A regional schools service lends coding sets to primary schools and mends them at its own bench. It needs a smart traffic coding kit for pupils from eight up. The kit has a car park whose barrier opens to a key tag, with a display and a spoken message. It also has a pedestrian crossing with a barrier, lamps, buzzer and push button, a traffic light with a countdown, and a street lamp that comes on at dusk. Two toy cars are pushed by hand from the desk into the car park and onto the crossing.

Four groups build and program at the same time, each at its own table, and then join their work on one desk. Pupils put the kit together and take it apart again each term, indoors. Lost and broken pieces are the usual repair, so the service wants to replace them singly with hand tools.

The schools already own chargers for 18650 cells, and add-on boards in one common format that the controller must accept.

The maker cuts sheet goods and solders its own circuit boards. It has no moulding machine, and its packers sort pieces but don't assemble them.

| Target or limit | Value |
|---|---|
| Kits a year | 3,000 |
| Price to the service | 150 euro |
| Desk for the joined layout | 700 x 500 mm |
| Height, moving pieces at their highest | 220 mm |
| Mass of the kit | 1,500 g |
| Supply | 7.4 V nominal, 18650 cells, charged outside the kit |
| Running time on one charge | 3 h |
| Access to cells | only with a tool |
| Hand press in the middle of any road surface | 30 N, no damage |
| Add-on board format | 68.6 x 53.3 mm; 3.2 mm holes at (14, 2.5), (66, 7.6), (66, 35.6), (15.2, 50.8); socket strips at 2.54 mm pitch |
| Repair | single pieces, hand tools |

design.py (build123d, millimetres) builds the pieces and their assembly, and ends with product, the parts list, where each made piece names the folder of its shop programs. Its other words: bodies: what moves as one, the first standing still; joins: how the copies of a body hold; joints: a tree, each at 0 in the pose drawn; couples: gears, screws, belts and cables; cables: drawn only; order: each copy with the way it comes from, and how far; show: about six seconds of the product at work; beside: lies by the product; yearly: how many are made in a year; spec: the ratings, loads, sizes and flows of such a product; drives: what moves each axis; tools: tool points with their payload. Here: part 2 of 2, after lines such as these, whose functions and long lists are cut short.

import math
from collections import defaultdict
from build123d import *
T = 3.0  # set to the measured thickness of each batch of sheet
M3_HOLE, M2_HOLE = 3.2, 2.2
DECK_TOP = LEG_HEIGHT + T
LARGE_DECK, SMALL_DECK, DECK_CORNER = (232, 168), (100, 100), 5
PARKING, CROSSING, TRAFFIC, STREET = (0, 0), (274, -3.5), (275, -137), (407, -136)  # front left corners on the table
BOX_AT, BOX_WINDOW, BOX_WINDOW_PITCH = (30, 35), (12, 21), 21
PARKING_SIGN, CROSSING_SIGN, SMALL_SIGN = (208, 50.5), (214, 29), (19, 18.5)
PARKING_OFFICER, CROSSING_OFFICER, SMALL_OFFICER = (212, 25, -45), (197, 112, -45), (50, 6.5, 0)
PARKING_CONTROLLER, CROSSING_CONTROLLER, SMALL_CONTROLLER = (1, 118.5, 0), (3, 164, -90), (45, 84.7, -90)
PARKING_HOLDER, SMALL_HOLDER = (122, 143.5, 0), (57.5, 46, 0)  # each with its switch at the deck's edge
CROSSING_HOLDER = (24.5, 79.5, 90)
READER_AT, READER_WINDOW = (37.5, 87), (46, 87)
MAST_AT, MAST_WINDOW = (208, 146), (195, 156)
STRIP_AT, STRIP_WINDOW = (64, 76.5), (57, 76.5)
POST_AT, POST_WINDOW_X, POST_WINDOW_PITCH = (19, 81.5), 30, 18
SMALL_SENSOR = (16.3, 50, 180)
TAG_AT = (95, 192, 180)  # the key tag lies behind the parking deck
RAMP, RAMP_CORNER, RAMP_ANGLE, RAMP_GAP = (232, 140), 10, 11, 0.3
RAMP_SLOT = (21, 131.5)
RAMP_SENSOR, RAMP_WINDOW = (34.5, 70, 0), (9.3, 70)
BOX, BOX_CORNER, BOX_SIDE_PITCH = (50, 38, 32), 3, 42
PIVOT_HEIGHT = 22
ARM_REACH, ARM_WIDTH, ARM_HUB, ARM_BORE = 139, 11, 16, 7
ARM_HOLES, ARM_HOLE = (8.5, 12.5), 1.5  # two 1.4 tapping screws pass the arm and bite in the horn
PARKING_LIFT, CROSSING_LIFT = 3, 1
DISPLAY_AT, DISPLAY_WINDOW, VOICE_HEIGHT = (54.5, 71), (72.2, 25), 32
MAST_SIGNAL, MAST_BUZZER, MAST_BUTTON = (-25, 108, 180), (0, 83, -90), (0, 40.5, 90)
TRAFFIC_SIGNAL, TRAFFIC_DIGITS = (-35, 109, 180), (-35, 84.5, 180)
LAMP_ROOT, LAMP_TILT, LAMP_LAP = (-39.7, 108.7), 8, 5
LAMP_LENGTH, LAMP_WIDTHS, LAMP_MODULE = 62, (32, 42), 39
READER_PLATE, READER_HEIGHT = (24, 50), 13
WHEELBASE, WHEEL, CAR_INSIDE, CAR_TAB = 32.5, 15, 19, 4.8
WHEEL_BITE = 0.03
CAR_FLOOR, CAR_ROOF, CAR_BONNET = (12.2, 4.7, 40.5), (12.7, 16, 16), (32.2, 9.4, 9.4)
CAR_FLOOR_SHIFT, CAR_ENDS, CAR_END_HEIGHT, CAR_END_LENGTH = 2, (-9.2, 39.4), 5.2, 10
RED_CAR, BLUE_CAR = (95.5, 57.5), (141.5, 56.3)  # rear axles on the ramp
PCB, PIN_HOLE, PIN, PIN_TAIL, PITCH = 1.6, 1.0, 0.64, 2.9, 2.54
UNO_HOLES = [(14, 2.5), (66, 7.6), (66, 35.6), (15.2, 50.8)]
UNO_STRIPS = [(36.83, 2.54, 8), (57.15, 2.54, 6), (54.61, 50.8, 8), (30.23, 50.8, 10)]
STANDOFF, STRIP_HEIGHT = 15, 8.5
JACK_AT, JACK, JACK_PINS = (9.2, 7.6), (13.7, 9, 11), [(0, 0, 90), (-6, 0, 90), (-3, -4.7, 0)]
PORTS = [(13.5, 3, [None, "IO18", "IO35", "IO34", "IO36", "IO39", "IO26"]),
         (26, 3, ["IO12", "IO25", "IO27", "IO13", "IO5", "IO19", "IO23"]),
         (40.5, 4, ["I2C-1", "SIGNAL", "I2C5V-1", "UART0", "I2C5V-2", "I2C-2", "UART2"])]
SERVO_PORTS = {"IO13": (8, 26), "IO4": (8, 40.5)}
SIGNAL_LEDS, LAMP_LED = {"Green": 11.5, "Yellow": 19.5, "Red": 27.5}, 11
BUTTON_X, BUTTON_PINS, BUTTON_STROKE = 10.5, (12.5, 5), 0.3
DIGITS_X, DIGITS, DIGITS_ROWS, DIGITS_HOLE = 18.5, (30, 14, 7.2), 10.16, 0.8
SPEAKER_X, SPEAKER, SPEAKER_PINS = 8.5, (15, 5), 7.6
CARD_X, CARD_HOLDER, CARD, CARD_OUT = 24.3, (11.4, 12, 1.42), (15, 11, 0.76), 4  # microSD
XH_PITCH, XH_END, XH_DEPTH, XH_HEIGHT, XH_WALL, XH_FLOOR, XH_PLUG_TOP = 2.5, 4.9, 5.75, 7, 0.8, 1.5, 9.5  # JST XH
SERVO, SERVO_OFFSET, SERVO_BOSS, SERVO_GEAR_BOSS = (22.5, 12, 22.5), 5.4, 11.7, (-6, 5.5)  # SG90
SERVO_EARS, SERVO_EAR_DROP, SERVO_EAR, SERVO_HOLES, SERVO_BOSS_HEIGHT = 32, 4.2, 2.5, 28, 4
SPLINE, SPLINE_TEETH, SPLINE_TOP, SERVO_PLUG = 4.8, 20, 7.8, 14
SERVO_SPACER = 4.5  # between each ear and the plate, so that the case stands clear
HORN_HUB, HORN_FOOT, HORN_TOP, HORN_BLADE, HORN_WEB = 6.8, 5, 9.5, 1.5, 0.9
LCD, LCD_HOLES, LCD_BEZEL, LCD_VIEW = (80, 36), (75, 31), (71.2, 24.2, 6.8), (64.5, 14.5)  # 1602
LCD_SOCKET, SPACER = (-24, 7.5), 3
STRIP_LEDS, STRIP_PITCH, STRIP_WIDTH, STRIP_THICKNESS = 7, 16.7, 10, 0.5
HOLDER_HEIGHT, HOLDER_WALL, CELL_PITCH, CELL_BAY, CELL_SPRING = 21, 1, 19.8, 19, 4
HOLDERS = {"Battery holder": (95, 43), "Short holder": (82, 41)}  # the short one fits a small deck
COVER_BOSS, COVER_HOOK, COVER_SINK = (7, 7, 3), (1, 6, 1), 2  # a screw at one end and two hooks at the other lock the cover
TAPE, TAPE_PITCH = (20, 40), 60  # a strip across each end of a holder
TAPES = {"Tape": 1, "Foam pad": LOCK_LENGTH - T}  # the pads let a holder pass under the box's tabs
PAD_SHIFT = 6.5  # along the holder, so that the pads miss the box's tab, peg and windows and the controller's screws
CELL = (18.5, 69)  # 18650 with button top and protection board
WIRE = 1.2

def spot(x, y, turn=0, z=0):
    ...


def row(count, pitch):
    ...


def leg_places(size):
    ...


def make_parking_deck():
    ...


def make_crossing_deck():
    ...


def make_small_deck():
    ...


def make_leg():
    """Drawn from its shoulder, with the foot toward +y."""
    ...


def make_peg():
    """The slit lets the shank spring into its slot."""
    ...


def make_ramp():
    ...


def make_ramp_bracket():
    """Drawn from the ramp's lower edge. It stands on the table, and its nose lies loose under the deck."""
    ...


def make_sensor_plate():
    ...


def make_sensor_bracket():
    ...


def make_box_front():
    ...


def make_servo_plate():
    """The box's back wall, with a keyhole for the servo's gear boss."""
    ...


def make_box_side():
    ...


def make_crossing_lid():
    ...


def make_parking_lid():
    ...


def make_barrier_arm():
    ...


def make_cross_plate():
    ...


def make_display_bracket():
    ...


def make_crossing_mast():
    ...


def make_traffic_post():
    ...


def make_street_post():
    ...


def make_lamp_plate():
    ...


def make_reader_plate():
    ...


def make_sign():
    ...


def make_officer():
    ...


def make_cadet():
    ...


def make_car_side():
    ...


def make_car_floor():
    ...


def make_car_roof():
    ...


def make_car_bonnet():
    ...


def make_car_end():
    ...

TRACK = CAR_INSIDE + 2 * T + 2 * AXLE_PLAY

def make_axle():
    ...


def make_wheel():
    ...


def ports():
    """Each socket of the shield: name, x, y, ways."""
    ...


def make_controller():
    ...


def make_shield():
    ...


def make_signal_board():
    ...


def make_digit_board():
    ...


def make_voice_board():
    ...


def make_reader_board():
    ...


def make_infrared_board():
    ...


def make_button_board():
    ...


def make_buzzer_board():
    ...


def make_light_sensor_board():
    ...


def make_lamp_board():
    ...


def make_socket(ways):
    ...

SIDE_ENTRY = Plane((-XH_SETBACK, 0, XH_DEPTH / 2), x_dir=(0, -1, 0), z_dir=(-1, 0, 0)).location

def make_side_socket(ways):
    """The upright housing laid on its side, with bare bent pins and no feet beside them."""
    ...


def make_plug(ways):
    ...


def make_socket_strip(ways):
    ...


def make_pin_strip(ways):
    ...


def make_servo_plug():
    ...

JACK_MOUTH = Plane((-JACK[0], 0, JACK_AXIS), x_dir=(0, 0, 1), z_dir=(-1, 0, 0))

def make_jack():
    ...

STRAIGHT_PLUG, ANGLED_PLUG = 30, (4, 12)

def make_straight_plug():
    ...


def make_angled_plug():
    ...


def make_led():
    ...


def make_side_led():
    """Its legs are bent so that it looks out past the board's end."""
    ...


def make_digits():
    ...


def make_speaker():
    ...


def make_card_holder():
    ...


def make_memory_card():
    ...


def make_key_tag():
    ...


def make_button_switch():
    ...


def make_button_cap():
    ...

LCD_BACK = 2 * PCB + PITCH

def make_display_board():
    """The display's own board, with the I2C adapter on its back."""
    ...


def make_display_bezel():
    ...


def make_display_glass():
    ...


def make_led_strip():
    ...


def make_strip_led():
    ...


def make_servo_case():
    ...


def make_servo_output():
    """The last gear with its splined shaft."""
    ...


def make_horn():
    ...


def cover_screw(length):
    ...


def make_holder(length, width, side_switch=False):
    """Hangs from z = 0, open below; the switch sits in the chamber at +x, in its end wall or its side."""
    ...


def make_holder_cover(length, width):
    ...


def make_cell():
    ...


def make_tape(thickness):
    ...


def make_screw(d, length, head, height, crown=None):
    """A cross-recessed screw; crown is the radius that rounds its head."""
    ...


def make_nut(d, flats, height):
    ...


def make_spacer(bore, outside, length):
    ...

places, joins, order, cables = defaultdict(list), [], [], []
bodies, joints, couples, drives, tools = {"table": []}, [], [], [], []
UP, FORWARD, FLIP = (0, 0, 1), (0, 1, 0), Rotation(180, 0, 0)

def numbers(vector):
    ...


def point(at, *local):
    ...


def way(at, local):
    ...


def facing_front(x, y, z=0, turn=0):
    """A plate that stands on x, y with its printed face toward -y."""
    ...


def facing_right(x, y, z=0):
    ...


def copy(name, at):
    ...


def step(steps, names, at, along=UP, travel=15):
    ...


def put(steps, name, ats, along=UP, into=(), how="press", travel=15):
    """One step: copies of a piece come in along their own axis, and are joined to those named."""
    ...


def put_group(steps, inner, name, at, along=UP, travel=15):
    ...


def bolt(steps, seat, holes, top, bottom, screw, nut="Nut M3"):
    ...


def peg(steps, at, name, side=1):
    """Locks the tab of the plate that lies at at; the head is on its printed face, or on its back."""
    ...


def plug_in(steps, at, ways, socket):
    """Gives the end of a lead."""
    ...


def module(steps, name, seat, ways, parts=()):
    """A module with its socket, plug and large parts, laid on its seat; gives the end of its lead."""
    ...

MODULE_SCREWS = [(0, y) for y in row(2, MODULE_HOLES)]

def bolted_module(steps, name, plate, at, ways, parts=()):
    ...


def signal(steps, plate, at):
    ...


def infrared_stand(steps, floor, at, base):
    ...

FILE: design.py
def base(steps, name, floor, size):
    """A deck on four pegged legs; floor is the deck's top."""
    deck = put(steps, name, floor * Pos(0, 0, -T))
    for x, y in leg_places(size):
        at = floor * Location((x, y - T / 2, -T), (-90, 0, 0))
        leg = put(steps, "Leg", at, FORWARD, deck)
        peg(steps, at, leg[0], 1 if y > size[1] / 2 else -1)
    return deck


def electronics(steps, floor, at, deck, plug, plug_turn=0):
    """Controller, shield and supply plug. Gives the shield's ports, and the end of the supply lead."""
    seat, screws = floor * spot(*at), UNO_HOLES[:3]
    put(steps, "Flat screw", [seat * Pos(x, y, -T) * FLIP for x, y in screws])
    put(steps, "Standoff", [seat * Pos(x, y) for x, y in screws])
    seat, inner = seat * Pos(0, 0, STANDOFF), []
    board, top = put(inner, "Controller", seat), seat * Pos(0, 0, PCB)
    strips = [put(inner, f"Socket strip {ways}", top * Pos(x, y), into=board, how="solder") for x, y, ways in UNO_STRIPS]
    jack = put(inner, "Jack", top * Pos(*JACK_AT), into=board, how="solder")
    put_group(steps, inner, board[0].lower(), seat)
    put(steps, "Flat screw", [top * Pos(x, y) for x, y in screws])

    seat, inner = top * Pos(0, 0, STRIP_HEIGHT + PITCH), []
    board, face = put(inner, "Shield", seat), seat * Pos(0, 0, PCB)
    for (x, y, ways), strip in zip(UNO_STRIPS, strips):
        pins = put(inner, f"Pin strip {ways}", seat * Pos(x, y) * FLIP, into=board, how="solder")
        joins.append(pins + strip + ["press"])
    sockets = {}
    for _, ways, names in PORTS:
        column = {name: face * spot(x, y, 90) for name, x, y, _ in ports() if name in names}
        copies = put(inner, f"Socket {ways}", list(column.values()), into=board, how="solder")
        sockets.update({name: (at, ways, [c]) for (name, at), c in zip(column.items(), copies)})
    headers = [face * spot(*at, -90) for at in SERVO_PORTS.values()]
    sockets["servo"] = headers[-1] * Pos(0, 0, PITCH), put(inner, "Servo header", headers, into=board, how="solder")[-1:]
    put_group(steps, inner, board[0].lower(), seat)

    mouth = top * Pos(*JACK_AT) * JACK_MOUTH.location * Rotation(0, 0, plug_turn)
    put(steps, plug, mouth, into=jack)
    end = mouth * (Location((0, 0, STRAIGHT_PLUG)) if plug == "Straight DC plug" else Location((0, ANGLED_PLUG[1], ANGLED_PLUG[0]), (-90, 0, 0)))
    return sockets, end


def battery(steps, floor, at, deck, name, tape="Tape", shift=0):
    """A loaded holder, stuck under a deck. Gives the start of the supply lead."""
    box, inner, (length, width) = floor * spot(*at, -T - TAPES[tape]), [], HOLDERS[name]
    holder = put(inner, name, box)
    for side in (1, -1):
        at = box * Location((CELL_SPRING - length / 2 + CELL[1] * (side < 0), side * CELL_PITCH / 2, -HOLDER_HEIGHT / 2), (0, 90 * side, 0))
        put(inner, "Cell", at, (side, 0, 0), travel=22)
    inner.append({"put": [copy(name + " cover", box)], "path": [numbers(way(box, move)) for move in ((COVER_HOOK[0] + 0.2, 0, 0), (0, 0, -10))]})
    put(inner, "Cover screw", box * Pos(cover_screw(length)) * FLIP)
    put(inner, tape, [box * Pos(x + shift, 0) for x in row(2, TAPE_PITCH)], into=holder + deck, how="glue")
    put_group(steps, inner, holder[0].lower(), box, (0, 0, -1), 25)
    if name == "Short holder":
        return box * Location((length / 2 - 5, width / 2, -HOLDER_HEIGHT / 2), (-90, 0, 0))
    return box * Location((length / 2, width / 4, -HOLDER_HEIGHT / 2), (0, 90, 0))


def barrier(steps, floor, deck, name, lift):
    """The open servo box with its arm. Gives its side walls and the start of the servo's lead."""
    here, inner, head = floor * Pos(*BOX_AT), [], []
    at = here * facing_front(0, (BOX[1] - T) / 2)
    back = put(inner, "Servo plate", at)
    axis = here * Location((SERVO_OFFSET, BOX[1] / 2 - T - SERVO_SPACER + SERVO_EAR_DROP, PIVOT_HEIGHT), (-90, 0, 0))
    turned, ears, holes = axis * Rotation(0, 0, -lift), axis * Pos(0, 0, -SERVO_EAR_DROP), [(x - SERVO_OFFSET, 0) for x in row(2, SERVO_HOLES)]
    put(inner, "Servo spacer", [ears * Pos(x, y) for x, y in holes], (0, 0, -1))
    servo = [copy("Servo case", axis), copy("Servo output", turned)]
    step(inner, servo, axis, (0, 0, -1))
    # Ear, spacer and plate are clamped solid; the nuts lie outside, where a spanner reaches them
    bolt(inner, ears * FLIP, holes, SERVO_EAR, -SERVO_SPACER - T, "Screw M2x12", "Nut M2")
    walls = [here * facing_right(x, 0) for x in row(2, BOX_SIDE_PITCH)]
    sides = put(inner, "Box side", walls, (-1, 0, 0), back + deck)
    put(inner, "Box front", here * facing_front(0, (T - BOX[1]) / 2), into=sides)
    horn = put(head, "Horn", turned, into=servo[1:])
    arm = put(head, "Barrier arm", turned * Pos(0, 0, HORN_TOP)) + horn
    arm += put(head, "Arm screw 6", [turned * Pos(x, 0, HORN_TOP + T) for x in ARM_HOLES])
    put_group(inner, head, name + " arm", axis)
    arm += put(inner, "Horn screw", turned * Pos(0, 0, SPLINE_TOP + HORN_WEB))
    put_group(steps, inner, name + " box", here, travel=20)
    for at, side, face in zip(walls, sides, (-1, 1)):
        peg(steps, at, side, face)
    bodies[name] = arm + servo[1:]
    joints.append({"name": name, "type": "hinge", "on": "table", "moves": name, "at": numbers(point(axis, 0, 0, HORN_FOOT)), "axis": [0, -1, 0], "range": [-lift, 180 - lift]})
    drives.append({"joint": name, "by": servo, "rated": 0.06, "peak": 0.18, "speed": 600, "brake": False})
    tools.append({"on": arm[0], "at": numbers(point(turned, ARM_REACH, 0, HORN_TOP + T / 2)), "payload_kg": 0})  # a barrier lifts only itself
    return sides, axis * Location((SERVO[0] / 2 - SERVO_OFFSET, 0, 3 - SERVO[2]), (0, 90, 0))


def post(steps, floor, at, name, holder):
    """A cross plate in its slots, and the post that is loaded aside; stand() then sets it in."""
    cross = put(steps, "Cross plate", floor * facing_right(*at), FORWARD, holder)
    inner, plate = [], floor * facing_front(*at)
    names = put(inner, name, plate, into=holder + cross)
    return inner, plate, names


def stand(steps, inner, plate, names):
    put_group(steps, inner, names[0].lower(), plate, FORWARD)


def ramp(steps, at):
    """A ramp on its two brackets; at is the left end of its lower edge, on the table."""
    slope = math.radians(RAMP_ANGLE)
    panel = put(steps, "Ramp", at * Rotation(RAMP_ANGLE, 0, 0))
    put(steps, "Ramp bracket", [at * facing_right(x, 0) for x in (RAMP_SLOT[0], RAMP[0] - RAMP_SLOT[0])], (math.sin(slope), -math.cos(slope), 0), panel)
    return panel


def scenery(steps, floor, deck, sign, name, officer):
    put(steps, "Sign", floor * facing_front(*sign), FORWARD, deck)
    put(steps, name, floor * facing_front(*officer[:2], 0, officer[2]), FORWARD, deck)


def lead(floor, start, route, end, colours, pitches):
    """A flat lead, wire by wire, through points on a scene. Its ends leave along their own z and count their pins along their own x, so it twists to join pin 1 to pin 1."""
    spots = [start.position, *[point(floor, x, y, z - DECK_TOP) for x, y, z in route], end.position]
    legs = [(b - a).normalized() for a, b in zip(spots, spots[1:])]
    ways = [way(start, UP), *[(a + b).normalized() for a, b in zip(legs, legs[1:])], -way(end, UP)]
    across = [way(start, (1, 0, 0))]
    for before, after in zip(ways, ways[1:]):
        bend = before.cross(after)
        across.append(across[-1].rotate(Axis((0, 0, 0), bend), before.get_angle(after)) if bend.length > 1e-6 else across[-1])
    last = way(end, (1, 0, 0))
    twist = math.degrees(math.atan2(across[-1].cross(last).dot(ways[-1]), across[-1].dot(last)))
    across = [side.rotate(Axis((0, 0, 0), w), twist * k / len(legs)) for k, (side, w) in enumerate(zip(across, ways))]
    spread = [pitches[0], *[WIRE] * len(route), pitches[1]]
    for colour, k in zip(colours, row(len(colours), 1)):
        cables.append({"d": WIRE, "finish": colour + " plastic", "through": [["table", numbers(p + side * k * s), numbers(w)] for p, side, s, w in zip(spots, across, spread, ways)]})


def connect(steps, floor, start, port, route):
    lead(floor, start, route, plug_in(steps, *port), ["black"] * port[1], (XH_PITCH, XH_PITCH))


def connect_servo(steps, floor, start, port, route):
    put(steps, "Servo plug", port[0], into=port[1], travel=8)
    lead(floor, start, route, port[0] * Pos(0, 0, SERVO_PLUG), ["brown", "red", "orange"], (WIRE, PITCH))


def connect_supply(floor, cells, jack, route):
    lead(floor, cells, route, jack, ["black"] * 2, (WIRE, WIRE))


# Supply of each scene: two protected 18650 cells in series, 7.4 V, through the holder's switch to the controller's jack and its 2 A resettable fuse.
# The servos run on the cells alone, so this switch stops them, with or without USB. The cells lie under a screwed cover, and are charged outside the kit.
# USB feeds only the 5 V rail, through a 1.1 A resettable fuse and a 3 A diode; a second diode keeps it off the 7.4 V rail. The hungriest scene takes 0.8 A of it.
# Controller: 5 V 2 A step-down converter for all module sockets; 3.3 V 0.8 A for the ESP32. A TVS array guards the USB data lines at their socket.
# Shield: takes 7.4 V, 5 V, 3.3 V and ground through its pin strips. It has a second 5 V 2 A converter from the 7.4 V rail for the servo headers; a stalled servo takes 0.7 A. Each servo holds its own driver and potentiometer.
# The shield also shifts I2C to 5 V for the two displays, and buffers IO0 so that the green lamp doesn't hold this boot pin low.
# Every module socket has ground on pin 1 and 5 V on pin 2. On the signal's socket IO14 switches this 5 V, which feeds the red lamp with 9 mA
# Parking lot: servo IO4; display and tag reader I2C; voice module UART2 (IO16, IO17); infrared sensor IO23.
# Crossing: servo IO4; signal IO0, IO2, IO14; RGB strip IO18; buzzer IO12; button IO25.
# Traffic light: signal IO0, IO2, IO14; digits I2C; infrared sensor IO18. Street light: lamp IO18
ROUTES = {
    "display": [(36, 48, 150), (19, 44, 140), (11, 35, 116), (11, 28, 88), (16, 25.5, 66), (18, 24, 50), (18.5, 31, 33), (18.5, 38, 21), (17, 60, 18), (15, 77, 21), (17, 84, 33), (26, 96, 36), (38, 103, 37), (63, 103, 38), (79, 108, 56), (80, 127, 83), (63, 151, 90), (49, 159, 81)],
    "voice": [(34, 23.5, 74.5), (40.5, 24, 64.5), (39, 23.5, 50), (37, 29, 34), (37, 38, 19), (32, 60, 12), (23, 80, 19), (22, 89, 32), (29, 109, 39), (48, 134, 40), (72, 138, 39), (80, 142, 56), (76, 152, 79), (66, 158, 81)],
    "reader": [(42, 86, 16), (30, 83, 8), (15, 85, 13), (11, 90, 32), (-2, 103, 42), (-19, 110, 42), (-24, 124, 43), (-15, 138, 42), (4, 143, 34.5), (40, 144, 34), (72, 146, 37), (81, 152, 58), (71, 163, 84), (58, 160, 82)],
    "ramp sensor": [(12, -70, 29), (8.5, -69, 19), (7, -63, 8), (-1, -48, 9), (-6, -22, 21), (-7, 8, 24), (-3, 44, 18), (6, 78, 13), (12, 93, 20), (14, 97, 32), (27, 116, 33.5), (46, 130, 33.5), (72, 132, 36), (79, 135, 56), (75, 140, 77), (66, 144, 79)],
    "parking servo": [(47, 32, 48), (43.5, 36, 36), (42, 41, 25), (34, 62, 19), (22, 90, 15), (20, 95, 29), (21, 108, 40), (22, 150, 40), (19, 172, 43), (15, 180, 63), (13.5, 175.5, 84.5), (10.5, 163.5, 86.5)],
    "parking supply": [(180, 146, 15), (180, 125, 14), (164, 114, 13), (110, 111, 12), (66, 109, 11), (46, 106, 10), (18, 104, 9), (8, 91, 17), (7.5, 89, 32), (-1, 96, 46), (-7.5, 106, 53)],
    "crossing signal": [(205.5, 141, 140), (210, 149, 141.5), (207.5, 157.5, 131.5), (202, 159, 100), (197, 158, 50), (198, 157, 29), (187, 153, 17), (120, 150, 17), (58, 152, 19), (44, 153, 22), (41, 156, 32), (44, 166, 41), (50, 169, 58), (51, 160, 77), (46, 145, 80)],
    "buzzer": [(208, 142.5, 134), (208, 148.5, 135), (205.5, 154.5, 126.5), (199, 153, 95), (193, 154, 55), (193, 155, 29), (184, 149, 21), (120, 143, 21), (58, 141, 21), (38, 144, 22), (29, 150, 31), (27, 161, 39), (27, 172, 52), (26, 169, 73), (26, 155, 83)],
    "button": [(202, 138, 47), (190, 140, 43), (185, 150, 40), (189.5, 158.5, 29), (178, 158, 9), (120, 156, 8), (52, 158, 8), (34, 156, 17), (32, 156, 32), (35, 168, 37), (46, 184, 48), (56, 187, 72), (46, 167, 95), (31, 144, 87)],
    "strip": [(56, 78, 27), (54, 85, 20), (54, 116, 15), (48, 133, 12), (38, 138, 17), (33, 140.5, 32), (14, 138, 38), (-9, 138, 39), (-26, 140, 53), (-30, 142, 77), (-16, 145, 99), (6, 144, 103), (18, 140, 88)],
    "crossing servo": [(47, 30.5, 47.5), (44, 29.5, 39), (42, 28.5, 29), (45, 27, 19), (55, 31, 13), (59, 52, 10), (58, 90, 9), (54, 132, 9), (46, 147, 14), (44.5, 148, 32), (58, 149, 39), (63, 150, 56), (62, 153, 76), (53, 155.5, 88.5), (45.5, 156, 86)],
    "crossing supply": [(12, 139, 13), (2, 148, 15), (-13, 154, 15), (-24, 165, 19), (-18, 190, 29), (-6, 207, 41), (5, 212, 51)],
    "traffic signal": [(7.5, 76.5, 137), (12, 81.5, 133), (17, 92, 122), (32, 95, 92), (38, 95, 65), (46, 86, 36), (66, 62, 34), (97, 28, 35), (111, 20, 32), (123, 19, 35), (128, 23, 48), (124, 31, 66), (114, 42, 79), (97.5, 53.5, 85.5), (87.5, 58.5, 79)],
    "digits": [(6.5, 76, 119), (11.5, 82.5, 123.5), (11, 91.5, 117.5), (8, 92, 95), (14, 94, 60), (30, 90, 43), (51, 80, 40.5), (72, 60, 40.5), (95, 40, 39), (105, 35, 48), (103, 37, 66), (93.5, 44.5, 79.5), (88.5, 50, 77.5)],
    "traffic sensor": [(38.5, 47, 44), (48, 42, 37), (66, 34, 36), (74, 20, 35), (73, 12, 45), (66, 12, 62), (62, 22, 75), (60, 42, 80), (59, 56, 79)],
    "lamp": [(-32, 77, 131.5), (-15, 73.5, 129), (6.5, 72.5, 126.5), (17, 77, 126), (19, 85, 124), (22, 93, 108), (26, 96, 70), (39, 89, 36), (62, 76, 33.5), (94, 56, 37), (112, 52, 46), (127, 52, 57), (131, 52, 74), (125, 54, 88), (107, 56, 96), (81, 58, 94), (61, 59.5, 82)],
    "light sensor": [(-30.5, 77.5, 146.5), (-14, 74.5, 143.5), (6.5, 73.5, 137), (16, 77, 134), (18, 85, 132), (20, 95, 116), (22, 100, 75), (35, 98, 46), (55, 80, 40.5), (62, 50, 37), (62, 22, 36), (60, 12, 46), (56, 12, 64), (52, 26, 84), (53, 43, 94), (57, 51, 82)],
    "small supply": [(91, 74, 15), (82, 82, 13), (71, 86, 18), (67.5, 90.5, 32.5), (74, 94, 43), (72, 93.5, 51.5)],
}

RAMP_RUN = RAMP_GAP + RAMP[1] * math.cos(math.radians(RAMP_ANGLE))
PARKING_RAMP = spot(PARKING[0], PARKING[1] - RAMP_RUN)
CROSSING_RAMP = spot(CROSSING[0] + LARGE_DECK[0], CROSSING[1] + LARGE_DECK[1] + RAMP_RUN, 180)  # the kit's second ramp leads up to the crossing's back edge
RAMP_AT = PARKING_RAMP * Rotation(RAMP_ANGLE, 0, 0)


def parking_lot():
    steps, floor = [], spot(*PARKING, 0, DECK_TOP)
    deck = base(steps, "Parking deck", floor, LARGE_DECK)
    sockets, jack = electronics(steps, floor, PARKING_CONTROLLER, deck, "Angled DC plug", 180)
    cells = battery(steps, floor, PARKING_HOLDER, deck, "Battery holder")
    inner, plate = [], floor * facing_right(*READER_AT)
    names = put(inner, "Reader plate", plate, into=deck)
    reader = bolted_module(inner, "Reader board", plate, (0, READER_HEIGHT, 90), 4)
    stand(steps, inner, plate, names)
    peg(steps, plate, names[0], -1)
    sides, servo = barrier(steps, floor, deck, "parking barrier", PARKING_LIFT)
    roof = floor * Pos(*BOX_AT, BOX[2] + T)
    lid = put(steps, "Parking lid", roof * Pos(0, 0, -T), into=sides)
    inner, plate, names = post(steps, roof, (0, 0), "Display bracket", lid)
    seat, holes = plate * Pos(*DISPLAY_AT, -SPACER), [(x, y) for x in row(2, LCD_HOLES[0]) for y in row(2, LCD_HOLES[1])]
    put(inner, "Screw M3x12", [seat * Pos(x, y, SPACER + T) for x, y in holes])
    put(inner, "Spacer", [seat * Pos(x, y) for x, y in holes], (0, 0, -1))
    unit, at, soldering = [copy(name, seat) for name in ("Display board", "Display bezel", "Display glass")], seat * Pos(*LCD_SOCKET, -LCD_BACK) * FLIP, []
    step(soldering, unit, seat)
    socket = put(soldering, "Side socket 4", at, into=unit[:1], how="solder")
    put_group(inner, soldering, "display", seat, (0, 0, -1))
    put(inner, "Nut M3", [seat * Pos(x, y, -PCB) * FLIP for x, y in holes])
    display = plug_in(inner, at * SIDE_ENTRY, 4, socket)
    seat = plate * spot(0, VOICE_HEIGHT, 90, T + SPACER)
    put(inner, "Spacer", [seat * Pos(x, y, -SPACER) for x, y in MODULE_SCREWS])
    voice = module(inner, "Voice board", seat, 4, [("Card holder", (CARD_X, 0)), ("Speaker", (SPEAKER_X, 0))])
    bolt(inner, seat, MODULE_SCREWS, PCB, -T - SPACER, "Screw M3x12")
    stand(steps, inner, plate, names)
    scenery(steps, floor, deck, PARKING_SIGN, "Officer", PARKING_OFFICER)

    slope = []
    sensor = infrared_stand(slope, RAMP_AT * Pos(0, 0, T), RAMP_SENSOR, ramp(slope, PARKING_RAMP))
    for start, port, route in ((display, "I2C5V-2", "display"), (voice, "UART2", "voice"), (reader, "I2C-2", "reader"), (sensor, "IO23", "ramp sensor")):
        connect(steps, floor, start, sockets[port], ROUTES[route])
    connect_servo(steps, floor, servo, sockets["servo"], ROUTES["parking servo"])
    connect_supply(floor, cells, jack, ROUTES["parking supply"])
    order.extend(steps)
    put_group(order, slope, "parking ramp", PARKING_RAMP, (0, -1, 0), 30)
    put(order, "Key tag", spot(*PARKING) * spot(*TAG_AT))


def crossing():
    steps, floor = [], spot(*CROSSING, 0, DECK_TOP)
    deck = base(steps, "Crossing deck", floor, LARGE_DECK)
    sockets, jack = electronics(steps, floor, CROSSING_CONTROLLER, deck, "Straight DC plug")
    sides, servo = barrier(steps, floor, deck, "crossing barrier", CROSSING_LIFT)
    cells = battery(steps, floor, CROSSING_HOLDER, deck, "Battery holder", "Foam pad", PAD_SHIFT)
    put(steps, "Crossing lid", floor * Pos(*BOX_AT, BOX[2]), into=sides)
    inner, plate, names = post(steps, floor, MAST_AT, "Crossing mast", deck)
    lights = signal(inner, plate, MAST_SIGNAL)
    buzzer = bolted_module(inner, "Buzzer board", plate, MAST_BUZZER, 3)
    button = bolted_module(inner, "Button board", plate, MAST_BUTTON, 3, [("Button switch", (BUTTON_X, 0))])
    stand(steps, inner, plate, names)
    at = floor * Pos(*STRIP_AT)
    inner = []
    strip = put(inner, "LED strip", at, into=deck, how="glue")
    put(inner, "Strip LED", [at * Pos((k + 0.5) * STRIP_PITCH, 0, STRIP_THICKNESS) for k in range(STRIP_LEDS)], into=strip, how="solder", travel=5)
    put_group(steps, inner, "strip", at, travel=5)
    scenery(steps, floor, deck, CROSSING_SIGN, "Cadet", CROSSING_OFFICER)
    tail = at * Plane((0, 0, 1.2), x_dir=(0, 1, 0), z_dir=(-1, 0, 0)).location
    for start, port, route in ((lights, "SIGNAL", "crossing signal"), (buzzer, "IO12", "buzzer"), (button, "IO25", "button"), (tail, "IO18", "strip")):
        connect(steps, floor, start, sockets[port], ROUTES[route])
    connect_servo(steps, floor, servo, sockets["servo"], ROUTES["crossing servo"])
    connect_supply(floor, cells, jack, ROUTES["crossing supply"])
    put_group(order, steps, "crossing", floor, travel=170)
    slope = []
    ramp(slope, CROSSING_RAMP)
    put_group(order, slope, "crossing ramp", CROSSING_RAMP, (0, -1, 0), 30)


def traffic_light():
    steps, floor = [], spot(*TRAFFIC, 0, DECK_TOP)
    deck = base(steps, "Small deck", floor, SMALL_DECK)
    sockets, jack = electronics(steps, floor, SMALL_CONTROLLER, deck, "Angled DC plug")
    cells = battery(steps, floor, SMALL_HOLDER, deck, "Short holder")
    sensor = infrared_stand(steps, floor, SMALL_SENSOR, deck)
    inner, plate, names = post(steps, floor, POST_AT, "Traffic post", deck)
    lights = signal(inner, plate, TRAFFIC_SIGNAL)
    digits = bolted_module(inner, "Digit board", plate, TRAFFIC_DIGITS, 4, [("Digits", (DIGITS_X, 0))])
    stand(steps, inner, plate, names)
    scenery(steps, floor, deck, SMALL_SIGN, "Cadet", SMALL_OFFICER)
    for start, port, route in ((lights, "SIGNAL", "traffic signal"), (digits, "I2C5V-1", "digits"), (sensor, "IO18", "traffic sensor")):
        connect(steps, floor, start, sockets[port], ROUTES[route])
    connect_supply(floor, cells, jack, ROUTES["small supply"])
    put_group(order, steps, "traffic light", floor, travel=170)


def street_light():
    steps, floor = [], spot(*STREET, 0, DECK_TOP)
    deck = base(steps, "Small deck", floor, SMALL_DECK)
    sockets, jack = electronics(steps, floor, SMALL_CONTROLLER, deck, "Angled DC plug")
    cells = battery(steps, floor, SMALL_HOLDER, deck, "Short holder")
    inner, plate, names = post(steps, floor, POST_AT, "Street post", deck)
    head, at = [], plate * spot(*LAMP_ROOT, -LAMP_TILT, T / 2) * Plane((LAMP_LAP, -T / 2, 0), x_dir=(-1, 0, 0), z_dir=(0, 1, 0)).location
    put(head, "Lamp plate", at, into=names)
    seat = at * Pos(LAMP_MODULE, 0, T)
    sensor = module(head, "Light sensor board", seat, 3)
    # Spacers under the plate keep the two boards' soldered leads apart
    put(head, "Spacer", [seat * Pos(x, y, -T - SPACER) for x, y in MODULE_SCREWS], (0, 0, -1))
    lamp = module(head, "Lamp board", seat * Pos(0, 0, -T - SPACER) * FLIP, 3, [("White LED", (LAMP_LED, 0))])
    bolt(head, seat, MODULE_SCREWS, PCB, -T - SPACER - PCB, "Screw M3x12")
    put_group(inner, head, "lamp", at, (1, 0, 0))
    stand(steps, inner, plate, names)
    scenery(steps, floor, deck, SMALL_SIGN, "Officer", SMALL_OFFICER)
    for start, port, route in ((lamp, "IO18", "lamp"), (sensor, "IO35", "light sensor")):
        connect(steps, floor, start, sockets[port], ROUTES[route])
    connect_supply(floor, cells, jack, ROUTES["small supply"])
    put_group(order, steps, "street light", floor, travel=170)


def car(colour, at):
    steps, name, right = [], colour.lower() + " car", (1, 0, 0)
    here = RAMP_AT * Pos(*at, T + WHEEL / 2 - WHEEL_BITE)
    left = put(steps, f"{colour} car side", here * facing_right(-(CAR_INSIDE + T) / 2, 0))
    panels = []
    for panel, (y, z, _) in (("floor", CAR_FLOOR), ("roof", CAR_ROOF), ("bonnet", CAR_BONNET)):
        panels += put(steps, f"{colour} car {panel}", here * Pos(0, y, z - T / 2), right, left)
    panels += put(steps, f"{colour} car end", [here * facing_front(0, y, CAR_END_HEIGHT) for y in CAR_ENDS], right, left)
    axles = put(steps, "Axle", [here * Pos(0, y, -T / 2) for y in (0, WHEELBASE)], right)
    bodies[name] = left + panels + put(steps, f"{colour} car side", here * facing_right((CAR_INSIDE + T) / 2, 0), into=panels, travel=10)
    # A car stands free and goes wherever a hand pushes it; the slide is its way up the ramp
    joints.append({"name": name, "type": "slide", "on": "table", "moves": name, "at": numbers(here.position), "axis": numbers(way(here, FORWARD)), "range": [round(WHEEL / 2 - at[1], 1), round(RAMP[1] - WHEELBASE - WHEEL / 2 - at[1], 1)], "loose": True})
    for axle, y, end in zip(axles, (0, WHEELBASE), ("rear", "front")):
        wheels = [put(steps, "Wheel", here * Location((side * TRACK / 2, y, 0), (0, 90 * side, 0)), into=[axle], travel=5)[0] for side in (-1, 1)]
        joint = f"{name} {end} axle"
        bodies[joint] = [axle] + wheels
        joints.append({"name": joint, "type": "hinge", "on": name, "moves": joint, "at": numbers(point(here, 0, y)), "axis": [-1, 0, 0]})
        couples.append({"follows": joint, "drive": name, "friction": True, "between": [wheels[0], "Ramp-1"]})
    put_group(order, steps, name, here, travel=40)


parking_lot()
crossing()
traffic_light()
street_light()
car("Red", RED_CAR)
car("Blue", BLUE_CAR)


def copies(name, piece):
    return [at * piece for at in places[name]]


if __name__ == "__main__":
    assembly = Compound(children=[
        *copies("Parking deck", make_parking_deck()),  # Parking deck
        *copies("Crossing deck", make_crossing_deck()),  # Crossing deck
        *copies("Small deck", make_small_deck()),  # Small deck
        *copies("Leg", make_leg()),  # Leg

        *copies("Peg", make_peg()),  # Peg
        *copies("Ramp", make_ramp()),  # Ramp
        *copies("Ramp bracket", make_ramp_bracket()),  # Ramp bracket
        *copies("Sensor plate", make_sensor_plate()),  # Sensor plate
        *copies("Sensor bracket", make_sensor_bracket()),  # Sensor bracket
        *copies("Box front", make_box_front()),  # Box front
        *copies("Servo plate", make_servo_plate()),  # Servo plate
        *copies("Box side", make_box_side()),  # Box side
        *copies("Parking lid", make_parking_lid()),  # Parking lid
        *copies("Crossing lid", make_crossing_lid()),  # Crossing lid
        *copies("Barrier arm", make_barrier_arm()),  # Barrier arm
        *copies("Cross plate", make_cross_plate()),  # Cross plate
        *copies("Display bracket", make_display_bracket()),  # Display bracket
        *copies("Crossing mast", make_crossing_mast()),  # Crossing mast
        *copies("Traffic post", make_traffic_post()),  # Traffic post
        *copies("Street post", make_street_post()),  # Street post
        *copies("Lamp plate", make_lamp_plate()),  # Lamp plate
        *copies("Reader plate", make_reader_plate()),  # Reader plate
        *copies("Sign", make_sign()),  # Sign
        *copies("Officer", make_officer()),  # Officer
        *copies("Cadet", make_cadet()),  # Cadet
        *copies("Red car side", make_car_side()),  # Red car side
        *copies("Red car floor", make_car_floor()),  # Red car floor
        *copies("Red car roof", make_car_roof()),  # Red car roof
        *copies("Red car bonnet", make_car_bonnet()),  # Red car bonnet
        *copies("Red car end", make_car_end()),  # Red car end
        *copies("Blue car side", make_car_side()),  # Blue car side
        *copies("Blue car floor", make_car_floor()),  # Blue car floor
        *copies("Blue car roof", make_car_roof()),  # Blue car roof
        *copies("Blue car bonnet", make_car_bonnet()),  # Blue car bonnet
        *copies("Blue car end", make_car_end()),  # Blue car end
        *copies("Axle", make_axle()),  # Axle
        *copies("Wheel", make_wheel()),  # Wheel
        *copies("Controller", make_controller()),  # Controller
        *copies("Shield", make_shield()),  # Shield
        *copies("Signal board", make_signal_board()),  # Signal board
        *copies("Digit board", make_digit_board()),  # Digit board
        *copies("Voice board", make_voice_board()),  # Voice board
        *copies("Reader board", make_reader_board()),  # Reader board
        *copies("Infrared board", make_infrared_board()),  # Infrared board
        *copies("Button board", make_button_board()),  # Button board
        *copies("Buzzer board", make_buzzer_board()),  # Buzzer board
        *copies("Light sensor board", make_light_sensor_board()),  # Light sensor board
        *copies("Lamp board", make_lamp_board()),  # Lamp board
        *copies("Socket 3", make_socket(3)),  # Socket 3
        *copies("Socket 4", make_socket(4)),  # Socket 4
        *copies("Side socket 3", make_side_socket(3)),  # Side socket 3
        *copies("Side socket 4", make_side_socket(4)),  # Side socket 4
        *copies("Plug 3", make_plug(3)),  # Plug 3
        *copies("Plug 4", make_plug(4)),  # Plug 4
        *copies("Socket strip 6", make_socket_strip(6)),  # Socket strip 6
        *copies("Socket strip 8", make_socket_strip(8)),  # Socket strip 8
        *copies("Socket strip 10", make_socket_strip(10)),  # Socket strip 10
        *copies("Pin strip 6", make_pin_strip(6)),  # Pin strip 6
        *copies("Pin strip 8", make_pin_strip(8)),  # Pin strip 8
        *copies("Pin strip 10", make_pin_strip(10)),  # Pin strip 10
        *copies("Servo header", make_pin_strip(3)),  # Servo header
        *copies("Servo plug", make_servo_plug()),  # Servo plug
        *copies("Jack", make_jack()),  # Jack
        *copies("Straight DC plug", make_straight_plug()),  # Straight DC plug
        *copies("Angled DC plug", make_angled_plug()),  # Angled DC plug
        *copies("Red LED", make_led()),  # Red LED
        *copies("Yellow LED", make_led()),  # Yellow LED
        *copies("Green LED", make_led()),  # Green LED
        *copies("White LED", make_led()),  # White LED
        *copies("Infrared emitter", make_side_led()),  # Infrared emitter
        *copies("Infrared receiver", make_side_led()),  # Infrared receiver
        *copies("Digits", make_digits()),  # Digits
        *copies("Speaker", make_speaker()),  # Speaker
        *copies("Card holder", make_card_holder()),  # Card holder
        *copies("Memory card", make_memory_card()),  # Memory card
        *copies("Key tag", make_key_tag()),  # Key tag
        *copies("Button switch", make_button_switch()),  # Button switch
        *copies("Button cap", make_button_cap()),  # Button cap
        *copies("Display board", make_display_board()),  # Display board
        *copies("Display bezel", make_display_bezel()),  # Display bezel
        *copies("Display glass", make_display_glass()),  # Display glass
        *copies("LED strip", make_led_strip()),  # LED strip
        *copies("Strip LED", make_strip_led()),  # Strip LED
        *copies("Servo case", make_servo_case()),  # Servo case
        *copies("Servo output", make_servo_output()),  # Servo output
        *copies("Horn", make_horn()),  # Horn
        *copies("Battery holder", make_holder(*HOLDERS["Battery holder"], side_switch=True)),  # Battery holder
        *copies("Battery holder cover", make_holder_cover(*HOLDERS["Battery holder"])),  # Battery holder cover
        *copies("Short holder", make_holder(*HOLDERS["Short holder"])),  # Short holder
        *copies("Short holder cover", make_holder_cover(*HOLDERS["Short holder"])),  # Short holder cover
        *copies("Cell", make_cell()),  # Cell
        *copies("Tape", make_tape(TAPES["Tape"])),  # Tape
        *copies("Foam pad", make_tape(TAPES["Foam pad"])),  # Foam pad
        *copies("Standoff", make_nut(3, 4.7, STANDOFF)),  # Standoff
        *copies("Spacer", make_spacer(M3_HOLE, 5.5, SPACER)),  # Spacer
        *copies("Servo spacer", make_spacer(M2_HOLE, 4, SERVO_SPACER)),  # Servo spacer
        *copies("Flat screw", make_screw(3, 6, 6, 0.9, 0.3)),  # Flat screw
        *copies("Screw M3x8", make_screw(3, 8, 5.6, 2.4)),  # Screw M3x8
        *copies("Screw M3x12", make_screw(3, 12, 5.6, 2.4)),  # Screw M3x12
        *copies("Screw M2x12", make_screw(2, 12, 4, 1.6)),  # Screw M2x12
        *copies("Horn screw", make_screw(2, 5, 4, 1.6)),  # Horn screw
        *copies("Cover screw", make_screw(2, 6, 3.8, 1.66)),  # Cover screw
        *copies("Arm screw 6", make_screw(1.4, 6, 2.7, 1.16)),  # Arm screw 6
        *copies("Nut M3", make_nut(3, 5.5, 2.4)),  # Nut M3
        *copies("Nut M2", make_nut(2, 4, 1.6)),  # Nut M2
    ])

PRINTS = {
    "plywood": ["Parking deck", "Crossing deck", "Small deck", "Leg", "Peg", "Ramp", "Ramp bracket", "Sensor plate", "Sensor bracket", "Cross plate", "Reader plate", "Axle"],
    "#303a66 paint": ["Box front", "Servo plate", "Box side", "Parking lid", "Crossing lid"],
    "#9db4d6 paint": ["Display bracket", "Crossing mast", "Traffic post", "Street post", "Lamp plate"],
    "#c8202a paint": ["Barrier arm"],
    "#3b55c0 paint": ["Sign"],
    "#8fcdee paint": ["Officer", "Cadet"],
    "#e5486a paint": ["Red car side", "Red car roof", "Red car bonnet", "Red car end"],
    "#a3141e paint": ["Red car floor"],
    "#4a8fea paint": ["Blue car side", "Blue car roof", "Blue car bonnet", "Blue car end"],
    "#2233a0 paint": ["Blue car floor"],
    "black paint": ["Wheel"],
}
BOARDS = ["Controller", "Shield", "Signal board", "Digit board", "Voice board", "Reader board", "Infrared board", "Button board", "Buzzer board", "Light sensor board", "Lamp board"]
SERVO_UNIT = "micro servo SG90 9 g, 4.8 to 6 V, 180 degrees"
DISPLAY_UNIT = "LCD 1602 with I2C adapter, 5 V 30 mA"
STRIP_UNIT = "RGB strip of 7 WS2812B-V5 for 3.3 V data, self-adhesive, 5 V 0.4 A"
BUTTON_UNIT = "tactile switch 12 x 12 with round cap, light action 0.74 N, 12 V 50 mA"
HOLDER_UNIT = "battery holder 2 x 18650 in series, with contacts, screwed cover, lead and slide switch 3 A"


def folder(name):
    return name.lower().removeprefix("red ").removeprefix("blue ").replace(" ", "_")


def bought(name, finish, grams, **more):
    return {"bought": name, "finish": finish, "grams": grams, **more}


def thread(male, d, pitch, start, end):
    return [{"male": male, "d": d, "pitch": pitch, "from": [0, 0, start], "to": [0, 0, end]}]


product = {
    "name": "Smart traffic coding kit",
    "yearly": 3000,
    "pieces": {
        **{name: {"folder": folder(name), "material": "plywood", "finish": finish} for finish, names in PRINTS.items() for name in names},
        **{name: {"folder": folder(name), "material": "FR4", "finish": "black plastic"} for name in BOARDS},
        **{f"Socket {n}": bought(f"JST XH socket B{n}B-XH-A, 3 A", "white plastic", 0.1 * n) for n in (3, 4)},
        **{f"Side socket {n}": bought(f"XH socket XH-{n}AW, bent pins, without side feet, 3 A", "white plastic", 0.12 * n) for n in (3, 4)},
        **{f"Plug {n}": bought(f"JST XH plug XHP-{n} with crimped contacts, 3 A", "white plastic", 0.1 * n) for n in (3, 4)},
        **{f"Socket strip {n}": bought(f"socket strip 1 x {n}, 2.54 pitch, 3 A", "#1f7fe0 plastic", 0.08 * n) for n in (6, 8, 10)},
        **{f"Pin strip {n}": bought(f"pin header 1 x {n}, 2.54 pitch, 3 A", "black plastic", 0.05 * n) for n in (6, 8, 10)},
        "Servo header": bought("pin header 1 x 3, 2.54 pitch, 3 A", "brass", 0.15),
        "Servo plug": bought("servo plug 1 x 3, 2.54 pitch, 3 A", "black plastic", 0.4),
        "Jack": bought("DC socket DC-005, 5.5 x 2.1, for boards, 2.5 A", "black plastic", 1.3),
        "Straight DC plug": bought("DC plug 5.5 x 2.1, straight, 2.5 A", "black plastic", 3),
        "Angled DC plug": bought("DC plug 5.5 x 2.1, angled, 2.5 A", "black plastic", 2.5),
        "Red LED": bought("red LED, 5 mm, 2 V 20 mA", "#e82020 plastic", 0.3),
        "Yellow LED": bought("yellow LED, 5 mm, 2 V 20 mA", "#d8d850 plastic", 0.3),
        "Green LED": bought("green LED, 5 mm, 2.1 V 20 mA", "#25c070 plastic", 0.3),
        "White LED": bought("white LED, 5 mm, 3 V 20 mA", "clear", 0.3),
        "Infrared emitter": bought("infrared LED, 5 mm, 940 nm, 1.2 V 20 mA", "clear", 0.3),
        "Infrared receiver": bought("infrared phototransistor SFH 300 FA, 5 mm, 35 V 50 mA", "black plastic", 0.3),
        "Digits": bought("four-digit LED display 3641AS, 0.36 inch, red, 2 V 20 mA", "black plastic", 3.5, inside="light grey plastic"),
        "Speaker": bought("speaker, 15 mm, 32 ohm 0.5 W, with pins", "black plastic", 1.6),
        "Card holder": bought("microSD card holder Molex 104031-0811", "nickel", 0.4),
        "Memory card": bought("microSD card 128 MB, with the three spoken messages", "black plastic", 0.25),
        "Key tag": bought("key tag MIFARE Classic 1K, 13.56 MHz", "#2458c8 plastic", 3),
        "Button switch": bought(BUTTON_UNIT, "black plastic", 1.2),
        "Button cap": bought(BUTTON_UNIT, "#2b95ee plastic", 0.5),
        "Display board": bought(DISPLAY_UNIT, "#1d6b3c plastic", 15),
        "Display bezel": bought(DISPLAY_UNIT, "black paint", 5),
        "Display glass": bought(DISPLAY_UNIT, "#565d82 plastic", 15),
        "LED strip": bought(STRIP_UNIT, "#33363a plastic", 1.5),
        "Strip LED": bought(STRIP_UNIT, "white plastic", 0.1),
        "Servo case": bought(SERVO_UNIT, "#2040b0 plastic", 8.6),
        "Servo output": bought(SERVO_UNIT, "white plastic", 0.4, threads=thread(False, 2, 0.4, SPLINE_TOP, SPLINE_TOP - 5)),
        "Horn": bought("single-arm horn for a 4.8 spline of 20 teeth", "white plastic", 0.3, material="PA6"),
        "Battery holder": bought(HOLDER_UNIT, "black plastic", 26, material="ABS"),
        "Battery holder cover": bought(HOLDER_UNIT, "black plastic", 6),
        "Short holder": bought("short " + HOLDER_UNIT, "black plastic", 22, material="ABS"),
        "Short holder cover": bought("short " + HOLDER_UNIT, "black plastic", 5),
        "Cell": bought("protected lithium cell 18650, button top, 18.5 x 69, 3.7 V 2600 mAh, cuts off at 2.5 V and 5 A", "#3a6fd0 plastic", 47),
        "Tape": bought("double-sided foam tape 20 x 1", "white plastic", 0.15, material="foam"),
        "Foam pad": bought("double-sided foam pad 20 x 5.5", "black plastic", 0.35, material="foam"),
        "Standoff": bought("hexagon standoff M3 x 15, tapped through", "brass", 1.6, threads=thread(False, 3, 0.5, 0, STANDOFF)),
        "Spacer": bought("nylon spacer 3.2 x 5.5 x 3", "white plastic", 0.05, material="PA6"),
        "Servo spacer": bought("nylon spacer 2.2 x 4 x 4.5", "white plastic", 0.05, material="PA6"),
        "Flat screw": bought("flat wafer-head screw M3 x 6, cross recess", "nickel", 0.5, threads=thread(True, 3, 0.5, 0, -6)),
        **{f"Screw {size}": {"bought": f"ISO7045 {size}", "finish": "nickel"} for size in ("M3x8", "M3x12", "M2x12")},
        "Horn screw": {"bought": "ISO7045 M2x5", "finish": "nickel"},
        "Arm screw 6": {"bought": "TAPPING 1.4x6", "finish": "nickel"},
        "Cover screw": {"bought": "TAPPING 2x6", "finish": "nickel"},
        **{f"Nut {size}": {"bought": f"ISO4032 {size}", "finish": "nickel"} for size in ("M3", "M2")},
    },
    "bodies": bodies,
    "joins": joins,
    "joints": joints,
    "couples": couples,
    "drives": drives,
    "tools": tools,
    "cables": cables,
    "order": order,
    "beside": ["Key tag-1"],
    "show": [
        {"move": {"red car": 25, "button": BUTTON_STROKE}, "seconds": 1},
        {"move": {"parking barrier": 90 - PARKING_LIFT, "button": 0}, "light": True, "seconds": 1},
        {"move": {"red car": 42, "blue car": 40, "crossing barrier": 90 - CROSSING_LIFT}, "seconds": 1.5},
        {"move": {"parking barrier": -PARKING_LIFT, "red car": 0, "blue car": -45}, "seconds": 1.5},
        {"move": {"crossing barrier": 0, "parking barrier": 0, "blue car": 0}, "seconds": 1},
    ],
    "spec": {
        "grams": 1250,
        "volts": 7.4,
    },
}
